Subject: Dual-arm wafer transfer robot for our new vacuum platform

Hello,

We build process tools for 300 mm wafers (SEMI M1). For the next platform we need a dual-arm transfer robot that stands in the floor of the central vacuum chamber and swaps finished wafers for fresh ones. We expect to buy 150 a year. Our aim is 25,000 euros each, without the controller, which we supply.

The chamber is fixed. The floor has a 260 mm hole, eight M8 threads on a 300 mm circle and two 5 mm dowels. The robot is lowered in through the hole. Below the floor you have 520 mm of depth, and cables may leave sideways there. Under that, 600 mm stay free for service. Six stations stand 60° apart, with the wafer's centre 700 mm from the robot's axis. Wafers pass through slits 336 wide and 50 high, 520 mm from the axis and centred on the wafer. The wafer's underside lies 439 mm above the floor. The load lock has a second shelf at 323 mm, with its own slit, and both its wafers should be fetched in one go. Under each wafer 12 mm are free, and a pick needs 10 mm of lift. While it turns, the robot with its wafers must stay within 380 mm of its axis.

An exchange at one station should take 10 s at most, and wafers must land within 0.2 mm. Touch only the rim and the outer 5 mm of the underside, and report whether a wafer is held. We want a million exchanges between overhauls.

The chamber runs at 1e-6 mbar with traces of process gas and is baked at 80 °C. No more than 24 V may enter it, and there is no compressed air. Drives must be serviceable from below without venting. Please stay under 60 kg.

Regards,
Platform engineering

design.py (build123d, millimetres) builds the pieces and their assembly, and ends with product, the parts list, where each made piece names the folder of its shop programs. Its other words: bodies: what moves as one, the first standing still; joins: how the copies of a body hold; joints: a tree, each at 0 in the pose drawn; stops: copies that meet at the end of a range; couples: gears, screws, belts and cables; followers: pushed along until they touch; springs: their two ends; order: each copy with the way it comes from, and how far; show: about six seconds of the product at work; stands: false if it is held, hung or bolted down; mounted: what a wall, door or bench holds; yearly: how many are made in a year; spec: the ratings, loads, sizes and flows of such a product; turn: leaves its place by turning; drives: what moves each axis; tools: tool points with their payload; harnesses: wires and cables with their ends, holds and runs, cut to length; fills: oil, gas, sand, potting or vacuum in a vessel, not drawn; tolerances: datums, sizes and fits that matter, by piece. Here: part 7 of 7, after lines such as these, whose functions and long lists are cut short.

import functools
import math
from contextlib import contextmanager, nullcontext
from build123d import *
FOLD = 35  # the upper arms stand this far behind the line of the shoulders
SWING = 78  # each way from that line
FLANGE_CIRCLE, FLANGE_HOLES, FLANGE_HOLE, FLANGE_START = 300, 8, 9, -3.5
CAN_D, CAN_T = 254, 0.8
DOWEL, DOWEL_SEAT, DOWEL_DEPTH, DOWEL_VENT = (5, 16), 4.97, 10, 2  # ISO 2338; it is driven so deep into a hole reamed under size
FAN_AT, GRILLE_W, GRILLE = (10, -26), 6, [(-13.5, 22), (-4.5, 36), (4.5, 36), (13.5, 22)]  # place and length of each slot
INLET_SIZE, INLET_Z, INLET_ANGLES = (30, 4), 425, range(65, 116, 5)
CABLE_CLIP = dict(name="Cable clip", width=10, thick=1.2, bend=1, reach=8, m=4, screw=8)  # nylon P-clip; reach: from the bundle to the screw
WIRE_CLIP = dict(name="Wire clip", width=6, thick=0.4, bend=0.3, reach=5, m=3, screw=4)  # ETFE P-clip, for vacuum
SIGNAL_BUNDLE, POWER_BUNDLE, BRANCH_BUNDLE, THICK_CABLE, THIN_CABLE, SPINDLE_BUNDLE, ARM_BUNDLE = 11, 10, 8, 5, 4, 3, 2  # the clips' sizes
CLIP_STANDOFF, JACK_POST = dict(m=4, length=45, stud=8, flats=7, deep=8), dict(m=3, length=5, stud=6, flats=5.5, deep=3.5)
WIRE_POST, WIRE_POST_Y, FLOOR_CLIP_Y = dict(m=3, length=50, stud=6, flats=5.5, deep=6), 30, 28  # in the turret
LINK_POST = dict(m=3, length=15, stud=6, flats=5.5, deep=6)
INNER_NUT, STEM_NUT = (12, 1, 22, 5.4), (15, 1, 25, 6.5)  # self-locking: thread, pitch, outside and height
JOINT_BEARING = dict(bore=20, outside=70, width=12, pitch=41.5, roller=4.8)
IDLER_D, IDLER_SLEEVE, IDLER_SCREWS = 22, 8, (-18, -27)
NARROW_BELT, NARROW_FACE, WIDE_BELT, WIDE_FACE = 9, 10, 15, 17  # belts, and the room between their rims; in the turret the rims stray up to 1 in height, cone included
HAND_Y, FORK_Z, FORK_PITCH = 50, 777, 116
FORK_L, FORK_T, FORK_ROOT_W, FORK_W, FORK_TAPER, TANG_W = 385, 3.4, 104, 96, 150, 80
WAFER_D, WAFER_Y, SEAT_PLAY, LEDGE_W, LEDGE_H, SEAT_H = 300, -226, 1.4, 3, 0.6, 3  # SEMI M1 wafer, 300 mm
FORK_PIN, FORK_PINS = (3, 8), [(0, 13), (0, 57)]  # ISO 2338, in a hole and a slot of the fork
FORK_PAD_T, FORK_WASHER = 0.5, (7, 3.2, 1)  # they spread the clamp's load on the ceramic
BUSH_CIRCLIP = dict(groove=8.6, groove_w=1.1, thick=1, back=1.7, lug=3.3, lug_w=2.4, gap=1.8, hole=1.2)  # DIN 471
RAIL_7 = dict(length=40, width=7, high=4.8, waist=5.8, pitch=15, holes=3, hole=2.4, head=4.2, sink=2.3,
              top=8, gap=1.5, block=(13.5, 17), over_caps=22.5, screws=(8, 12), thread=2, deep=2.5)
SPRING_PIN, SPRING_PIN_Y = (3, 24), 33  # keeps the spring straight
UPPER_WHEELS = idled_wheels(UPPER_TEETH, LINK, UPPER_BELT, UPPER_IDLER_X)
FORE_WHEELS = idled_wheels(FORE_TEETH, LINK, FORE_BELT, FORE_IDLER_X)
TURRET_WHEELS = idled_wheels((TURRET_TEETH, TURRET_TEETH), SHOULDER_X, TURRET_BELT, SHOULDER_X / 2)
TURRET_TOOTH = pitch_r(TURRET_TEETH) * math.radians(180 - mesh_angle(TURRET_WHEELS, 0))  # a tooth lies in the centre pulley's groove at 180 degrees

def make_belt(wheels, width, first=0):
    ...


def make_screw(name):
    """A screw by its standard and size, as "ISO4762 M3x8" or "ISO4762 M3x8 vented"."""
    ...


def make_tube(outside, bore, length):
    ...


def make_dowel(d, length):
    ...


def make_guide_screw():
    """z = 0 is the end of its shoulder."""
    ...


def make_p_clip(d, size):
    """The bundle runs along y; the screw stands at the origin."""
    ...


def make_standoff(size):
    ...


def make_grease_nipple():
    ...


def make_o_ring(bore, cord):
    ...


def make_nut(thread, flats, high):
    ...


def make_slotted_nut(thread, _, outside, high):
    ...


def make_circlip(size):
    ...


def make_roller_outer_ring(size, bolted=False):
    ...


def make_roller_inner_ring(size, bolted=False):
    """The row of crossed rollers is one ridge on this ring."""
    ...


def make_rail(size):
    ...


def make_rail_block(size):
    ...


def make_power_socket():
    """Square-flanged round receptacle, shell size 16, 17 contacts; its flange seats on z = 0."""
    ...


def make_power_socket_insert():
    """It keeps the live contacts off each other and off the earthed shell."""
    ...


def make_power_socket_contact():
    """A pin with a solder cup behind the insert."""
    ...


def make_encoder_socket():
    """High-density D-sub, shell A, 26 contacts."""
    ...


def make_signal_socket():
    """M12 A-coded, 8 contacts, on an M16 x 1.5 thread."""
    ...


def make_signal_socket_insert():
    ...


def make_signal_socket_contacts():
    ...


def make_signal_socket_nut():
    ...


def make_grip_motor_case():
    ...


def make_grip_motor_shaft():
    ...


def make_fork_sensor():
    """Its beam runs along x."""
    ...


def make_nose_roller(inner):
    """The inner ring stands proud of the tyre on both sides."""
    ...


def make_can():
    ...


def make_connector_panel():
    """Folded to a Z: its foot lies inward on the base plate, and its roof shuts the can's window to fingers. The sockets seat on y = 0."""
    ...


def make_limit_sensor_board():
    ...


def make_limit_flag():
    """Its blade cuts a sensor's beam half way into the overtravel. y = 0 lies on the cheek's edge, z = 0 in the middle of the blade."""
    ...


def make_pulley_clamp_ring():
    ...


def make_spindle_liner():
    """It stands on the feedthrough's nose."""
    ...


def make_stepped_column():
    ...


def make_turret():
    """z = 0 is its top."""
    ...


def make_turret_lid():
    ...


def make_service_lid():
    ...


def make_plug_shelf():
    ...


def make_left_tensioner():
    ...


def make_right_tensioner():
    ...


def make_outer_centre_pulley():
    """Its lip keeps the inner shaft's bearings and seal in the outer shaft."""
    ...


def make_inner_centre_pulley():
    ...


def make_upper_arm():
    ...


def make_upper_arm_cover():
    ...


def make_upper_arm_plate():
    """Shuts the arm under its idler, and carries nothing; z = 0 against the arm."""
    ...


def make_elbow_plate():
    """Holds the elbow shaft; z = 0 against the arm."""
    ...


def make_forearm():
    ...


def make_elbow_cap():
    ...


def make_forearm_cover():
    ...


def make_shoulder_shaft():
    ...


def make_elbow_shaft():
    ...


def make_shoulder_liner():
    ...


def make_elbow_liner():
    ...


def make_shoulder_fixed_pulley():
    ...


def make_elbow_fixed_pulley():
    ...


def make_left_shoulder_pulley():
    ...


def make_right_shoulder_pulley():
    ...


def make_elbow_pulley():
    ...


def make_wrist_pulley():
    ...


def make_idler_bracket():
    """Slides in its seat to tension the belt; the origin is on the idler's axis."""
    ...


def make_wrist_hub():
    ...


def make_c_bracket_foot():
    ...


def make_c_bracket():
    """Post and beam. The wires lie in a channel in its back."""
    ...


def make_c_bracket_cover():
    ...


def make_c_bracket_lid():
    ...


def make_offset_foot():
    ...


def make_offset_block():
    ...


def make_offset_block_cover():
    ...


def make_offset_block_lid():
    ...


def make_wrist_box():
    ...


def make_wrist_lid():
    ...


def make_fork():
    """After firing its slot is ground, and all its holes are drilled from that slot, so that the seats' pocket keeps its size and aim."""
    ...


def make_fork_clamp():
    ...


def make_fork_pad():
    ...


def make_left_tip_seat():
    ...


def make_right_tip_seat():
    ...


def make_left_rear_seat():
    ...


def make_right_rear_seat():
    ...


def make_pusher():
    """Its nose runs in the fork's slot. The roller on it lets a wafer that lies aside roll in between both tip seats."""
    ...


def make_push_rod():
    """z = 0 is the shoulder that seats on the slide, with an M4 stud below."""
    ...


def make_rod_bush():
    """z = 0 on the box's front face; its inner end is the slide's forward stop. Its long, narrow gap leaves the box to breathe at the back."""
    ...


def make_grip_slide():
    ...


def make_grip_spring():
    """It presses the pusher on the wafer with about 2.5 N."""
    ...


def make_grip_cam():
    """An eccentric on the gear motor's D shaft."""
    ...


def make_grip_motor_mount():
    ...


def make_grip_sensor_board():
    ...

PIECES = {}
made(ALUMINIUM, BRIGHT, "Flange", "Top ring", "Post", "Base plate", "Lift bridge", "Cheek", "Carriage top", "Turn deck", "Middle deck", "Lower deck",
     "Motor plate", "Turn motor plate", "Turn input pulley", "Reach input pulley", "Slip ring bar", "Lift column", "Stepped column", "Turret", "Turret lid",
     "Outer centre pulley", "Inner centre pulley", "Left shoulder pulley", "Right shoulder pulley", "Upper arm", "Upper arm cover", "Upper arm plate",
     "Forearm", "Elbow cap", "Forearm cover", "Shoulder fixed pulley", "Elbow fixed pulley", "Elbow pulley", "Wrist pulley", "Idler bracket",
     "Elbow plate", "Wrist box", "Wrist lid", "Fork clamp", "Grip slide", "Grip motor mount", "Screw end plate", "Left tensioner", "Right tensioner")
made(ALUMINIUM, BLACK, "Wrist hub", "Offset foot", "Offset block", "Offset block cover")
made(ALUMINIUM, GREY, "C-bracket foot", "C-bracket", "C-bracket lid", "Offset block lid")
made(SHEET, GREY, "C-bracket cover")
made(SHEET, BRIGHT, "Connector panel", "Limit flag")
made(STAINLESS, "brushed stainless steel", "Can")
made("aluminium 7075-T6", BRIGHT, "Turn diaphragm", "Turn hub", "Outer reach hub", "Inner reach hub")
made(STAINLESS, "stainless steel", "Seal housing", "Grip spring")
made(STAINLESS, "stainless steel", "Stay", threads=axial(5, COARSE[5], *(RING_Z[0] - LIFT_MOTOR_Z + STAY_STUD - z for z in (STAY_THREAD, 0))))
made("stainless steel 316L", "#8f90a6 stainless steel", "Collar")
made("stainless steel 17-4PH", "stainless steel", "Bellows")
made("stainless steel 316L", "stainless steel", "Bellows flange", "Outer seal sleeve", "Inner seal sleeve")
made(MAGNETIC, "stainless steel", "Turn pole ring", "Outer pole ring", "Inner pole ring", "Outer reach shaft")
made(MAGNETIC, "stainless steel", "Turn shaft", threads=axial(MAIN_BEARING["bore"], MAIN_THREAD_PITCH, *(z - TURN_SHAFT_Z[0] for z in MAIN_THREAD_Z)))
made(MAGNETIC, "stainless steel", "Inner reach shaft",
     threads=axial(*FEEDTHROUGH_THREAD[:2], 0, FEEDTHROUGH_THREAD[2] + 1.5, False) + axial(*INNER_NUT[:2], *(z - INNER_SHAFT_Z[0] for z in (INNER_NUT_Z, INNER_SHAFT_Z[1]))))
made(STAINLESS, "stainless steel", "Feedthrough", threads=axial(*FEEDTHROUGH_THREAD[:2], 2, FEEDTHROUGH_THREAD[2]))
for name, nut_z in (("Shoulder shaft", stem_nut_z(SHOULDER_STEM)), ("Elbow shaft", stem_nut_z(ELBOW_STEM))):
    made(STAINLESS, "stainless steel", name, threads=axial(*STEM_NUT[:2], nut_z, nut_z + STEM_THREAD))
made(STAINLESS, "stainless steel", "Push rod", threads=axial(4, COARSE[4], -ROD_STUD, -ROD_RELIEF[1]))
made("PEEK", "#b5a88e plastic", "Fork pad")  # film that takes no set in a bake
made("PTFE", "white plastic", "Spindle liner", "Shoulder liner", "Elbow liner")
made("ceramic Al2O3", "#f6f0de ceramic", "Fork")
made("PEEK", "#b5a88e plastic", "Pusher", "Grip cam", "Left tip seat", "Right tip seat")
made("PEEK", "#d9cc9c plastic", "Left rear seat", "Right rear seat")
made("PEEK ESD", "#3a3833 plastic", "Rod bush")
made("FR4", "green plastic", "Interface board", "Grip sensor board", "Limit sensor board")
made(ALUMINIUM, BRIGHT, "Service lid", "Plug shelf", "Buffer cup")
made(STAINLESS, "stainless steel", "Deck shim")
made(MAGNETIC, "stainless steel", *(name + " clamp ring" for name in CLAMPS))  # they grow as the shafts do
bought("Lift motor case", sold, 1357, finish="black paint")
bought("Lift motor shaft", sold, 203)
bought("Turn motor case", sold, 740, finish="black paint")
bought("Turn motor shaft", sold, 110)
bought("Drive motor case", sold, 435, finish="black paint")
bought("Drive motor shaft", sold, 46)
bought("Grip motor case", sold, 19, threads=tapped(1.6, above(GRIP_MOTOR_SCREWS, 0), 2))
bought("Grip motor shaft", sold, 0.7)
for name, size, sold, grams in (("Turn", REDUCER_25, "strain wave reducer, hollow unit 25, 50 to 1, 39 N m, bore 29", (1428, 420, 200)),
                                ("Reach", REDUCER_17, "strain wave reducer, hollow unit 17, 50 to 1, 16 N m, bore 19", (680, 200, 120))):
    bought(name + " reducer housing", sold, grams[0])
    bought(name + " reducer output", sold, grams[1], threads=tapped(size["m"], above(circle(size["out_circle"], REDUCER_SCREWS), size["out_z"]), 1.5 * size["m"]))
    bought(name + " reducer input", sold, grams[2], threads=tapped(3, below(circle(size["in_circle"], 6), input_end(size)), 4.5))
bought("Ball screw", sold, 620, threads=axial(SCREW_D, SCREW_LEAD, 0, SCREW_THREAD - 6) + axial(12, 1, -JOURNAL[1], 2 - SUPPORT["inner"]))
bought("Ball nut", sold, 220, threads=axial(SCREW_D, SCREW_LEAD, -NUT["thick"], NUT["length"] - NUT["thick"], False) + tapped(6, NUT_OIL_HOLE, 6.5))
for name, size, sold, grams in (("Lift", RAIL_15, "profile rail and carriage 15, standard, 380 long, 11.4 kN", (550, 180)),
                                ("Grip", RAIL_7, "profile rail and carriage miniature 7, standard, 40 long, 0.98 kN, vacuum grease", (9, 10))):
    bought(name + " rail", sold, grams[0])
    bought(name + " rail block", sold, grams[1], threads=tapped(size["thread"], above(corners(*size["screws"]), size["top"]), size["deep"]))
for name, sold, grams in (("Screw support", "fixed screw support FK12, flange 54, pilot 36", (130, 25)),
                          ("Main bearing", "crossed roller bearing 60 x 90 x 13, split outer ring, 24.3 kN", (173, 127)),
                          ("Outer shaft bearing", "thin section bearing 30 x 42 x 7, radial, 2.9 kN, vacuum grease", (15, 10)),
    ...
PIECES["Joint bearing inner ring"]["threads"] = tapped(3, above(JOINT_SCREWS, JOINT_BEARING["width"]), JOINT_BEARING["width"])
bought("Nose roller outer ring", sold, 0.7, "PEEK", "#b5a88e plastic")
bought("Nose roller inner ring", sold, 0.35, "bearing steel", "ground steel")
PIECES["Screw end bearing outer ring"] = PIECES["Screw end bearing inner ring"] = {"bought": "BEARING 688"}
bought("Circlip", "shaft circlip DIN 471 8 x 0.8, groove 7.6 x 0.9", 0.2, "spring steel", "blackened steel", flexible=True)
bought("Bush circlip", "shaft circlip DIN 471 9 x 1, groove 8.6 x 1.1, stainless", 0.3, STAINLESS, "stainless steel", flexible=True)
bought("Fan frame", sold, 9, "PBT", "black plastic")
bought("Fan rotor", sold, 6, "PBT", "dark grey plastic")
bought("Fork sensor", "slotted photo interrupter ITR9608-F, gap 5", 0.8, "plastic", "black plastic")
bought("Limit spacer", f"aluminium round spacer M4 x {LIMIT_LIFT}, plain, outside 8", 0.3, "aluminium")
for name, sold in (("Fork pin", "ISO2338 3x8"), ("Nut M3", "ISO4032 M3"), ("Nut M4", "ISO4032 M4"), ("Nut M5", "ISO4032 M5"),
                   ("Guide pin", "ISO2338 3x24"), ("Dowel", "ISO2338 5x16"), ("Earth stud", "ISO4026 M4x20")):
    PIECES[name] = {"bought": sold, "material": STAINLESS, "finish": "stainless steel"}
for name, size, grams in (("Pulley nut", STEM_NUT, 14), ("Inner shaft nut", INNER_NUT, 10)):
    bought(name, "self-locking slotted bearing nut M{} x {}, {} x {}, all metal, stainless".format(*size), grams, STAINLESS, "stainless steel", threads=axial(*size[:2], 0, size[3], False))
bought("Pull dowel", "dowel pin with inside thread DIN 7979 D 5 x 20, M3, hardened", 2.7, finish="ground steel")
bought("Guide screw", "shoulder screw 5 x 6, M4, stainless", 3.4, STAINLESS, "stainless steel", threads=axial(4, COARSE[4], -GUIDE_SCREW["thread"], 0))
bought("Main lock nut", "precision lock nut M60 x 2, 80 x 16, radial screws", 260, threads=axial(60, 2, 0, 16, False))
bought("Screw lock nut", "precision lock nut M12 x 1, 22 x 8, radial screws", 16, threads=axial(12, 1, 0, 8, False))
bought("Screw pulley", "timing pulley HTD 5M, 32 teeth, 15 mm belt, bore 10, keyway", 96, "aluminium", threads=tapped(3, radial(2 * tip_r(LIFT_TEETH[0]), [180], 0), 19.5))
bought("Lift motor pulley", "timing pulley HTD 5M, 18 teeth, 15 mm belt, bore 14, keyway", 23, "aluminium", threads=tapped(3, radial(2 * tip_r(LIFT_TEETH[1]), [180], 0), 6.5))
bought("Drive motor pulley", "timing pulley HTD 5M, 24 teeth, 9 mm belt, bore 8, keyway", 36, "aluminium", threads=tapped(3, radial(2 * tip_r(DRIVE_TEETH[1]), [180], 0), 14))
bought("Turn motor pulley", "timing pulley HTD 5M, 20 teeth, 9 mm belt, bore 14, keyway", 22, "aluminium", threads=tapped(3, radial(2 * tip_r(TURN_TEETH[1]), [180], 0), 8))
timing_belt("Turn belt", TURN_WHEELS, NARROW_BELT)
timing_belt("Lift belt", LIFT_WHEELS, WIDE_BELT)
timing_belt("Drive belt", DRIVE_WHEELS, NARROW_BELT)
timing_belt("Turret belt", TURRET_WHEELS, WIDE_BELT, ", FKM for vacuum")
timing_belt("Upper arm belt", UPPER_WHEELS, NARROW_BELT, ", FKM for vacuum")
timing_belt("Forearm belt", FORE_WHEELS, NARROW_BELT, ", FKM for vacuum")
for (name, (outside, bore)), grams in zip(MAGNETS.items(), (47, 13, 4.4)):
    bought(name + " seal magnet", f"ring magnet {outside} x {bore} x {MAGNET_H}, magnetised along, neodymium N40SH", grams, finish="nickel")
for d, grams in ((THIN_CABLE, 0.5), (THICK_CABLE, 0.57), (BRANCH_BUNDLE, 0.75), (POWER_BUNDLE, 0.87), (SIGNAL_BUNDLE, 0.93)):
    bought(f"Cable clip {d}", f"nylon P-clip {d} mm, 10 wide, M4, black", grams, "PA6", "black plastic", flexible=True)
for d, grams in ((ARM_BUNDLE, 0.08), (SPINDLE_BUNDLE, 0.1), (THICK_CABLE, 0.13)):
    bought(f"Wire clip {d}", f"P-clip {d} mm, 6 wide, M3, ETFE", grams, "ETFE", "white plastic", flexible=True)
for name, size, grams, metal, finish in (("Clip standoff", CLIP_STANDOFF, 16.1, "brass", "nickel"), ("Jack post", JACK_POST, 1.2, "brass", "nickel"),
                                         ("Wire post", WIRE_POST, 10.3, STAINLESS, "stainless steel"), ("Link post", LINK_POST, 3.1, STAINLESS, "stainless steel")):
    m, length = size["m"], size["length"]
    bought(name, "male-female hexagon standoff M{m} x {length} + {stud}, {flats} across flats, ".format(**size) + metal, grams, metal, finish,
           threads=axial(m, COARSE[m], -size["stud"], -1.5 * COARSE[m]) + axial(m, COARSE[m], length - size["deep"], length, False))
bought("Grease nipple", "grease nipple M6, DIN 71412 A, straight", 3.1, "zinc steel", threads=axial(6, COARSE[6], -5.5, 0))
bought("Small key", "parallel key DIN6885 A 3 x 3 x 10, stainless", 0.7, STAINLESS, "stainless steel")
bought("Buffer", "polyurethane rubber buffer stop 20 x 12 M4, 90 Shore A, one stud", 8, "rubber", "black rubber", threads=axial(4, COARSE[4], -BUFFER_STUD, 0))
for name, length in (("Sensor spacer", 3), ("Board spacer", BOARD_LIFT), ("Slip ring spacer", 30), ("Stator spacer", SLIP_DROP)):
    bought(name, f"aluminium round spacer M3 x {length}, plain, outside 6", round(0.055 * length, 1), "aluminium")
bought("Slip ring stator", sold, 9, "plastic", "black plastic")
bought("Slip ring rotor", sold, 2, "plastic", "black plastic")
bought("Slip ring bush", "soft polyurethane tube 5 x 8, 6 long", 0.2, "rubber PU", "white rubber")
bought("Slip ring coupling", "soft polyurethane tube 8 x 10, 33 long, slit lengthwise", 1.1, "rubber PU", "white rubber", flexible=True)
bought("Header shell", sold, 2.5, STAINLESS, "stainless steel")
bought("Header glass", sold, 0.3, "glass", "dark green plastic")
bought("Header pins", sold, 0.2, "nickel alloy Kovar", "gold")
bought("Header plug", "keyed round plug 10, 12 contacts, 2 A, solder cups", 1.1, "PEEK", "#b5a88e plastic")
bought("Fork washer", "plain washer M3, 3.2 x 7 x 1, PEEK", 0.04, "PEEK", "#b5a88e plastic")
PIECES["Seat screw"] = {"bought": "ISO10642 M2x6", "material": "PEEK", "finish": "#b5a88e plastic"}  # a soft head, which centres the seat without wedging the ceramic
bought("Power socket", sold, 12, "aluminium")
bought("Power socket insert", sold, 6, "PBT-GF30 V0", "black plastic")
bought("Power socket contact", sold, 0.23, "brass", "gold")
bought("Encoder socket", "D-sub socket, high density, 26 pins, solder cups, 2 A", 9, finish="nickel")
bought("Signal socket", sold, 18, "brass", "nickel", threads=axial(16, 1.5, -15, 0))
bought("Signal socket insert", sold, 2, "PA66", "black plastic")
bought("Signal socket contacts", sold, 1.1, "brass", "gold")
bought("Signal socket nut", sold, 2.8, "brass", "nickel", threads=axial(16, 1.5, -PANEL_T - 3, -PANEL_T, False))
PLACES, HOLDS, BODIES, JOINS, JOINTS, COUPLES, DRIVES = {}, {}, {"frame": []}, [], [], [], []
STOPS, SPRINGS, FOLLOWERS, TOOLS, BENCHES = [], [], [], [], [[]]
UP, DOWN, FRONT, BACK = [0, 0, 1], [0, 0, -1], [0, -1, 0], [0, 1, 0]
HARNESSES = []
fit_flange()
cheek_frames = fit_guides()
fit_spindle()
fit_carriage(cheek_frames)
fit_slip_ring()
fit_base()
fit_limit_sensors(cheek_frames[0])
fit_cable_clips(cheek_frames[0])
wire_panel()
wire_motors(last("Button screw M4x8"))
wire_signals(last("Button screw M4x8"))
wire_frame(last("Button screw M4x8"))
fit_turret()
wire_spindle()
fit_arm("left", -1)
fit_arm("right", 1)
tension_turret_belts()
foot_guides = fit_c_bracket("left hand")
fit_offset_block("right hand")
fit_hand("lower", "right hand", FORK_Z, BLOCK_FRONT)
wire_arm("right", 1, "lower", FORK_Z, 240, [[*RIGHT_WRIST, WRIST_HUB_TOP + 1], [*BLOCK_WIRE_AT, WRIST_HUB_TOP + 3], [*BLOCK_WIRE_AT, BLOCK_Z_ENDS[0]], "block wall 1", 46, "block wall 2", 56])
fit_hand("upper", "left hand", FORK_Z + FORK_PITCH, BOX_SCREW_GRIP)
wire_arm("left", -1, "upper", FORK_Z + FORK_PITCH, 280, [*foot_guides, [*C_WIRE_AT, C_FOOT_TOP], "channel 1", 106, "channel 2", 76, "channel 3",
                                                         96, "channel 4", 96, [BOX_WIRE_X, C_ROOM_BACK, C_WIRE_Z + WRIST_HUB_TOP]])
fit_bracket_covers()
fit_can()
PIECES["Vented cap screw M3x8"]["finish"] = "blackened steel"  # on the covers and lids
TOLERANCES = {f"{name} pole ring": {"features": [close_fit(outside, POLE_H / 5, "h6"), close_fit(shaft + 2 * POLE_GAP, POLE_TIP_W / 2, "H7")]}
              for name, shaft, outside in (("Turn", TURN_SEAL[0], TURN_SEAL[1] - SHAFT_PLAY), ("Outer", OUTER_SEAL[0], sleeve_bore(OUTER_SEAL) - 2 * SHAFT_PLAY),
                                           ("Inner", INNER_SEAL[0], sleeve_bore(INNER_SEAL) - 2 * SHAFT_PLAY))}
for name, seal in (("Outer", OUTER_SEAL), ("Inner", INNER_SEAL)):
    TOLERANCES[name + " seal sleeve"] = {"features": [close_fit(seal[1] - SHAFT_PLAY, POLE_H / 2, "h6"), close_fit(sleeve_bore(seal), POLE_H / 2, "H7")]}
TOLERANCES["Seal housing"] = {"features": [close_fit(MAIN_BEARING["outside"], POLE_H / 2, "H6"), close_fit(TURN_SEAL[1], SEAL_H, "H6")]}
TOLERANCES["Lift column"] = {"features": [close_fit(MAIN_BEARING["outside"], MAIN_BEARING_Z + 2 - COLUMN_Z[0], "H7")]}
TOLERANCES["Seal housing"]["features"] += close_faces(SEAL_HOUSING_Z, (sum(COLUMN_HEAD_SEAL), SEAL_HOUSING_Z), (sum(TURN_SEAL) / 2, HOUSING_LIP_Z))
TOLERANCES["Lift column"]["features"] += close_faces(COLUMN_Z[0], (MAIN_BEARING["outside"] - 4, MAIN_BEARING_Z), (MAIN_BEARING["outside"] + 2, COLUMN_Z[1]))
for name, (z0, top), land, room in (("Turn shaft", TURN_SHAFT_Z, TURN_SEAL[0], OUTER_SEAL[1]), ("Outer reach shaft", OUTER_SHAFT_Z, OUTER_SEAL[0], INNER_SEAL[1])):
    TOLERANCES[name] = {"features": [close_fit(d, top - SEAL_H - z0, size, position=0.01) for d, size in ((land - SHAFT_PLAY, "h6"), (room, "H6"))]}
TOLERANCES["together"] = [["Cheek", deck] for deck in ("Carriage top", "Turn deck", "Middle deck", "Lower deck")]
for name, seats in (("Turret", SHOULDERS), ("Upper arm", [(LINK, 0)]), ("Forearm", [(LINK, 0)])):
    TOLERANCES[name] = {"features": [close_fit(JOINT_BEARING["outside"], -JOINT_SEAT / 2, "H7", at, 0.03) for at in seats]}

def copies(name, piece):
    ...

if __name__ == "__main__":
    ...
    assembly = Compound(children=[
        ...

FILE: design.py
        *copies("Limit sensor board", make_limit_sensor_board()),  # Limit sensor board
        *copies("Fork sensor", make_fork_sensor()),  # Fork sensor
        *copies("Limit flag", make_limit_flag()),  # Limit flag
        *copies("Connector panel", make_connector_panel()),  # Connector panel
        *copies("Power socket", make_power_socket()),  # Power socket
        *copies("Power socket insert", make_power_socket_insert()),  # Power socket insert
        *copies("Power socket contact", make_power_socket_contact()),  # Power socket contact
        *copies("Encoder socket", make_encoder_socket()),  # Encoder socket
        *copies("Signal socket", make_signal_socket()),  # Signal socket
        *copies("Signal socket insert", make_signal_socket_insert()),  # Signal socket insert
        *copies("Signal socket contacts", make_signal_socket_contacts()),  # Signal socket contacts
        *copies("Signal socket nut", make_signal_socket_nut()),  # Signal socket nut
        *copies("Stepped column", make_stepped_column()),  # Stepped column
        *copies("Shoulder shaft", make_shoulder_shaft()),  # Shoulder shaft
        *copies("Outer centre pulley", make_outer_centre_pulley()),  # Outer centre pulley
        *copies("Pulley clamp ring", make_pulley_clamp_ring()),  # Pulley clamp ring
        *copies("Turret belt", make_belt(TURRET_WHEELS, WIDE_BELT, TURRET_TOOTH)),  # Turret belt
        *copies("Inner centre pulley", make_inner_centre_pulley()),  # Inner centre pulley
        *copies("Inner shaft nut", make_slotted_nut(*INNER_NUT)),  # Inner shaft nut
        *copies("Turret", make_turret()),  # Turret
        *copies("Joint bearing outer ring", make_roller_outer_ring(JOINT_BEARING, bolted=True)),  # Joint bearing outer ring
        *copies("Joint bearing inner ring", make_roller_inner_ring(JOINT_BEARING, bolted=True)),  # Joint bearing inner ring
        *copies("Left shoulder pulley", make_left_shoulder_pulley()),  # Left shoulder pulley
        *copies("Right shoulder pulley", make_right_shoulder_pulley()),  # Right shoulder pulley
        *copies("Left tensioner", make_left_tensioner()),  # Left tensioner
        *copies("Right tensioner", make_right_tensioner()),  # Right tensioner
        *copies("Turret idler outer ring", make_tube(IDLER_D, IDLER_SLEEVE + 0.1, WIDE_FACE + 1)),  # Turret idler outer ring
        *copies("Turret idler inner ring", make_tube(IDLER_SLEEVE, 5.1, WIDE_FACE + 2)),  # Turret idler inner ring
        *copies("Turret lid", make_turret_lid()),  # Turret lid
        *copies("Service lid", make_service_lid()),  # Service lid
        *copies("Plug shelf", make_plug_shelf()),  # Plug shelf
        *copies("Guide screw", make_guide_screw()),  # Guide screw
        *copies("Upper arm", make_upper_arm()),  # Upper arm
        *copies("Elbow pulley", make_elbow_pulley()),  # Elbow pulley
        *copies("Upper arm belt", make_belt(UPPER_WHEELS, NARROW_BELT)),  # Upper arm belt
        *copies("Idler bracket", make_idler_bracket()),  # Idler bracket
        *copies("Idler outer ring", make_tube(IDLER_D, IDLER_SLEEVE + 0.1, NARROW_FACE)),  # Idler outer ring
        *copies("Idler inner ring", make_tube(IDLER_SLEEVE, 4.1, NARROW_FACE + 1)),  # Idler inner ring
        *copies("Upper arm plate", make_upper_arm_plate()),  # Upper arm plate
        *copies("Elbow plate", make_elbow_plate()),  # Elbow plate
        *copies("Spindle liner", make_spindle_liner()),  # Spindle liner
        *copies("Shoulder liner", make_shoulder_liner()),  # Shoulder liner
        *copies("Elbow liner", make_elbow_liner()),  # Elbow liner
        *copies("Elbow shaft", make_elbow_shaft()),  # Elbow shaft
        *copies("Shoulder fixed pulley", make_shoulder_fixed_pulley()),  # Shoulder fixed pulley
        *copies("Upper arm cover", make_upper_arm_cover()),  # Upper arm cover
        *copies("Forearm", make_forearm()),  # Forearm
        *copies("Wrist pulley", make_wrist_pulley()),  # Wrist pulley
        *copies("Forearm belt", make_belt(FORE_WHEELS, NARROW_BELT)),  # Forearm belt
        *copies("Forearm cover", make_forearm_cover()),  # Forearm cover
        *copies("Elbow fixed pulley", make_elbow_fixed_pulley()),  # Elbow fixed pulley
        *copies("Elbow cap", make_elbow_cap()),  # Elbow cap
        *copies("Wrist hub", make_wrist_hub()),  # Wrist hub
        *copies("Offset block", make_offset_block()),  # Offset block
        *copies("Offset foot", make_offset_foot()),  # Offset foot
        *copies("Offset block cover", make_offset_block_cover()),  # Offset block cover
        *copies("Offset block lid", make_offset_block_lid()),  # Offset block lid
        *copies("Wrist box", make_wrist_box()),  # Wrist box
        *copies("Grip rail", make_rail(RAIL_7)),  # Grip rail
        *copies("Grip rail block", make_rail_block(RAIL_7)),  # Grip rail block
        *copies("Sensor spacer", make_tube(6, 3.2, 3)),  # Sensor spacer
        *copies("Grip sensor board", make_grip_sensor_board()),  # Grip sensor board
        *copies("Grip slide", make_grip_slide()),  # Grip slide
        *copies("Grip spring", make_grip_spring()),  # Grip spring
        *copies("Rod bush", make_rod_bush()),  # Rod bush
        *copies("Bush circlip", make_circlip(BUSH_CIRCLIP)),  # Bush circlip
        *copies("Push rod", make_push_rod()),  # Push rod
        *copies("Pusher", make_pusher()),  # Pusher
        *copies("Nose roller outer ring", make_nose_roller(inner=False)),  # Nose roller outer ring
        *copies("Nose roller inner ring", make_nose_roller(inner=True)),  # Nose roller inner ring
        *copies("Grip motor mount", make_grip_motor_mount()),  # Grip motor mount
        *copies("Grip motor case", make_grip_motor_case()),  # Grip motor case
        *copies("Grip motor shaft", make_grip_motor_shaft()),  # Grip motor shaft
        *copies("Grip cam", make_grip_cam()),  # Grip cam
        *copies("Wrist lid", make_wrist_lid()),  # Wrist lid
        *copies("Fork", make_fork()),  # Fork
        *copies("Fork pin", make_dowel(*FORK_PIN)),  # Fork pin
        *copies("Left tip seat", make_left_tip_seat()),  # Left tip seat
        *copies("Right tip seat", make_right_tip_seat()),  # Right tip seat
        *copies("Left rear seat", make_left_rear_seat()),  # Left rear seat
        *copies("Right rear seat", make_right_rear_seat()),  # Right rear seat
        *copies("Fork pad", make_fork_pad()),  # Fork pad
        *copies("Fork washer", make_tube(*FORK_WASHER)),  # Fork washer
        *copies("Seat screw", make_screw("ISO10642 M2x6")),  # Seat screw
        *copies("Fork clamp", make_fork_clamp()),  # Fork clamp
        *copies("C-bracket", make_c_bracket()),  # C-bracket
        *copies("C-bracket foot", make_c_bracket_foot()),  # C-bracket foot
        *copies("C-bracket cover", make_c_bracket_cover()),  # C-bracket cover
        *copies("C-bracket lid", make_c_bracket_lid()),  # C-bracket lid
        *copies("Can", make_can()),  # Can
        *copies("Button screw M3x4", make_screw("ISO7380 M3x4")),  # Button screw M3x4
        *copies("Button screw M4x8", make_screw("ISO7380 M4x8")),  # Button screw M4x8
        *copies("Button screw M4x12", make_screw("ISO7380 M4x12")),  # Button screw M4x12
        *copies("Cap screw M1.6x4", make_screw("ISO4762 M1.6x4")),  # Cap screw M1.6x4
        *copies("Cap screw M3x6", make_screw("ISO4762 M3x6")),  # Cap screw M3x6
        *copies("Cap screw M3x8", make_screw("ISO4762 M3x8")),  # Cap screw M3x8
        *copies("Cap screw M3x10", make_screw("ISO4762 M3x10")),  # Cap screw M3x10
        *copies("Cap screw M3x12", make_screw("ISO4762 M3x12")),  # Cap screw M3x12
        *copies("Cap screw M3x16", make_screw("ISO4762 M3x16")),  # Cap screw M3x16
        *copies("Cap screw M3x20", make_screw("ISO4762 M3x20")),  # Cap screw M3x20
        *copies("Cap screw M3x40", make_screw("ISO4762 M3x40")),  # Cap screw M3x40
        *copies("Cap screw M4x10", make_screw("ISO4762 M4x10")),  # Cap screw M4x10
        *copies("Cap screw M4x12", make_screw("ISO4762 M4x12")),  # Cap screw M4x12
        *copies("Cap screw M4x16", make_screw("ISO4762 M4x16")),  # Cap screw M4x16
        *copies("Cap screw M4x20", make_screw("ISO4762 M4x20")),  # Cap screw M4x20
        *copies("Cap screw M5x12", make_screw("ISO4762 M5x12")),  # Cap screw M5x12
        *copies("Cap screw M5x16", make_screw("ISO4762 M5x16")),  # Cap screw M5x16
        *copies("Cap screw M5x20", make_screw("ISO4762 M5x20")),  # Cap screw M5x20
        *copies("Cap screw M5x25", make_screw("ISO4762 M5x25")),  # Cap screw M5x25
        *copies("Cap screw M5x30", make_screw("ISO4762 M5x30")),  # Cap screw M5x30
        *copies("Cap screw M5x50", make_screw("ISO4762 M5x50")),  # Cap screw M5x50
        *copies("Cap screw M6x16", make_screw("ISO4762 M6x16")),  # Cap screw M6x16
        *copies("Cap screw M6x20", make_screw("ISO4762 M6x20")),  # Cap screw M6x20
        *copies("Cap screw M6x25", make_screw("ISO4762 M6x25")),  # Cap screw M6x25
        *copies("Set screw M3x4", make_screw("ISO4026 M3x4")),  # Set screw M3x4
        *copies("Set screw M3x8", make_screw("ISO4026 M3x8")),  # Set screw M3x8
        *copies("Set screw M4x10", make_screw("ISO4026 M4x10")),  # Set screw M4x10
        *copies("Set screw M4x16", make_screw("ISO4026 M4x16")),  # Set screw M4x16
        *copies("Vented button screw M3x4", make_screw("ISO7380 M3x4 vented")),  # Vented button screw M3x4
        *copies("Vented button screw M3x6", make_screw("ISO7380 M3x6 vented")),  # Vented button screw M3x6
        *copies("Vented button screw M3x8", make_screw("ISO7380 M3x8 vented")),  # Vented button screw M3x8
        *copies("Vented button screw M3x10", make_screw("ISO7380 M3x10 vented")),  # Vented button screw M3x10
        *copies("Vented button screw M4x16", make_screw("ISO7380 M4x16 vented")),  # Vented button screw M4x16
        *copies("Vented cap screw M2x6", make_screw("ISO4762 M2x6 vented")),  # Vented cap screw M2x6
        *copies("Vented cap screw M2x8", make_screw("ISO4762 M2x8 vented")),  # Vented cap screw M2x8
        *copies("Vented cap screw M2x10", make_screw("ISO4762 M2x10 vented")),  # Vented cap screw M2x10
        *copies("Vented cap screw M3x8", make_screw("ISO4762 M3x8 vented")),  # Vented cap screw M3x8
        *copies("Vented cap screw M3x10", make_screw("ISO4762 M3x10 vented")),  # Vented cap screw M3x10
        *copies("Vented cap screw M3x14", make_screw("ISO4762 M3x14 vented")),  # Vented cap screw M3x14
        *copies("Vented cap screw M3x16", make_screw("ISO4762 M3x16 vented")),  # Vented cap screw M3x16
        *copies("Vented cap screw M3x20", make_screw("ISO4762 M3x20 vented")),  # Vented cap screw M3x20
        *copies("Vented cap screw M3x25", make_screw("ISO4762 M3x25 vented")),  # Vented cap screw M3x25
        *copies("Vented cap screw M3x40", make_screw("ISO4762 M3x40 vented")),  # Vented cap screw M3x40
        *copies("Vented cap screw M4x16", make_screw("ISO4762 M4x16 vented")),  # Vented cap screw M4x16
        *copies("Vented cap screw M4x20", make_screw("ISO4762 M4x20 vented")),  # Vented cap screw M4x20
        *copies("Vented cap screw M4x40", make_screw("ISO4762 M4x40 vented")),  # Vented cap screw M4x40
        *copies("Vented cap screw M5x12", make_screw("ISO4762 M5x12 vented")),  # Vented cap screw M5x12
        *copies("Vented cap screw M5x16", make_screw("ISO4762 M5x16 vented")),  # Vented cap screw M5x16
        *copies("Vented cap screw M5x25", make_screw("ISO4762 M5x25 vented")),  # Vented cap screw M5x25
        *copies("Vented cap screw M5x40", make_screw("ISO4762 M5x40 vented")),  # Vented cap screw M5x40
        *copies("Vented cap screw M6x20", make_screw("ISO4762 M6x20 vented")),  # Vented cap screw M6x20
        *copies("Vented countersunk screw M3x8", make_screw("ISO10642 M3x8 vented")),  # Vented countersunk screw M3x8
        *copies("Vented countersunk screw M3x10", make_screw("ISO10642 M3x10 vented")),  # Vented countersunk screw M3x10
        *copies("Vented countersunk screw M4x12", make_screw("ISO10642 M4x12 vented")),  # Vented countersunk screw M4x12
        *copies("Dowel", make_dowel(*DOWEL)),  # Dowel
        *copies("Grease nipple", make_grease_nipple()),  # Grease nipple
        *copies("Earth stud", make_screw("ISO4026 M4x20")),  # Earth stud
        *copies("Jack post", make_standoff(JACK_POST)),  # Jack post
        *copies("Wire clip 2", make_p_clip(ARM_BUNDLE, WIRE_CLIP)),  # Wire clip 2
        *copies("Wire clip 3", make_p_clip(SPINDLE_BUNDLE, WIRE_CLIP)),  # Wire clip 3
        *copies("Wire clip 5", make_p_clip(THICK_CABLE, WIRE_CLIP)),  # Wire clip 5
        *copies("Wire post", make_standoff(WIRE_POST)),  # Wire post
        *copies("Link post", make_standoff(LINK_POST)),  # Link post
        *copies("Clip standoff", make_standoff(CLIP_STANDOFF)),  # Clip standoff
        *copies("Cable clip 4", make_p_clip(THIN_CABLE, CABLE_CLIP)),  # Cable clip 4
        *copies("Cable clip 5", make_p_clip(THICK_CABLE, CABLE_CLIP)),  # Cable clip 5
        *copies("Cable clip 8", make_p_clip(BRANCH_BUNDLE, CABLE_CLIP)),  # Cable clip 8
        *copies("Cable clip 10", make_p_clip(POWER_BUNDLE, CABLE_CLIP)),  # Cable clip 10
        *copies("Cable clip 11", make_p_clip(SIGNAL_BUNDLE, CABLE_CLIP)),  # Cable clip 11
        *copies("Guide pin", make_dowel(*SPRING_PIN)),  # Guide pin
        *copies("Nut M3", make_nut(3, 5.5, 2.4)),  # Nut M3
        *copies("Nut M4", make_nut(4, 7, 3.2)),  # Nut M4
        *copies("Nut M5", make_nut(5, 8, 4.7)),  # Nut M5
        *copies("O-ring 5.6x1.5", make_o_ring(5.6, 1.5)),  # O-ring 5.6x1.5
        *copies("O-ring 22.5x1", make_o_ring(22.5, 1)),  # O-ring 22.5x1
        *copies("O-ring 40.5x1", make_o_ring(40.5, 1)),  # O-ring 40.5x1
        *copies("O-ring 81.6x1.5", make_o_ring(81.6, 1.5)),  # O-ring 81.6x1.5
        *copies("O-ring 95x2", make_o_ring(95, 2)),  # O-ring 95x2
        *copies("O-ring 106x2.5", make_o_ring(106, 2.5)),  # O-ring 106x2.5
        *copies("O-ring 185x2.5", make_o_ring(185, 2.5)),  # O-ring 185x2.5
        *copies("O-ring 266x5.3", make_o_ring(266, 5.3)),  # O-ring 266x5.3
        *copies("Pulley nut", make_slotted_nut(*STEM_NUT)),  # Pulley nut
    ])

# The controller stands apart, with the mains fuses, the stop button and the slit valves' interlocks; its cables end at the connector panel.
# Power socket: 200 V three-phase from four servo drives (lift 2.8 A, turn 1.6 A, left and right reach 0.9 A each), 24 V 0.3 A for the lift's brake, and earth.
# The 200 V stays in the earthed can; the wires above the flange carry 12 V at most.
# Encoder socket: 5 V and a serial pair for each motor's absolute encoder, through the interface board.
# Signal socket: 24 V 0.5 A and an RS-485 pair for the interface board, which has the fuse, and steps the drivers and reads the sensors on both
# grip sensor boards through the slip ring, the feedthrough and the hollow shafts. It also feeds the fan and reads the lift's limit sensors.
product = {
    "name": "dual-arm wafer transfer robot",
    "yearly": 150,
    "pieces": PIECES,
    "bodies": BODIES,
    "joins": JOINS,
    "joints": JOINTS,
    "stops": STOPS,
    "couples": COUPLES,
    "followers": FOLLOWERS,
    "springs": SPRINGS,
    "drives": DRIVES,
    "tools": TOOLS,
    "harnesses": HARNESSES,
    "tolerances": TOLERANCES,
    "order": BENCHES[0],
    "show": [{"move": {"left shoulder": FOLD + SWING}, "seconds": 0.9},
             {"move": {"lift": 12, "upper grip cam": 180}, "seconds": 0.5},
             {"move": {"left shoulder": 0}, "seconds": 0.9},
             {"move": {"turn": -90, "lift": FORK_PITCH}, "seconds": 1.3},
             {"move": {"right shoulder": FOLD + SWING}, "seconds": 0.9},
             {"move": {"lift": FORK_PITCH + 12, "lower grip cam": 180}, "seconds": 0.5},
             {"move": {"right shoulder": 0}, "seconds": 0.9},
             {"move": {"turn": 0, "lift": 0}, "seconds": 1.3}],
    "fills": [{"in": housing, "of": "ferrofluid, PFPE oil", "litres": litres}
              for housing, litres in (("Seal housing-1", 0.0004), ("Turn shaft-1", 0.0002), ("Outer reach shaft-1", 0.0001))],
    "stands": False,
    "mounted": ["Flange-1"],
    "spec": {"grams": 52000,
             "wafer": WAFER_D, "mbar": 1e-6, "bake_c": 80, "volts": 200, "watts": 800,
             "loads": [{"on": "Lift column-1", "newtons": 1650, "way": UP}],  # the air on the bellows
             "flows": [{"of": "air", "in": [0, (CAN_D - CAN_T) / 2, INLET_Z], "out": [FAN_AT[0] + GRILLE[1][0], FAN_AT[1], 1], "bore": 3}],
             "vacuum": ["Flange-1", "Collar-1", "Bellows-1", "Bellows flange-1", "Lift column-1", "Seal housing-1"],
             "mates": [["Flange-1", f"PCD {FLANGE_CIRCLE}"]] +
                      [[f"Fork-{k + 1}", "wafer pocket 300", [0, HAND_Y + WAFER_Y, FORK_Z + k * FORK_PITCH + FORK_T + LEDGE_H], UP] for k in range(2)]},
}
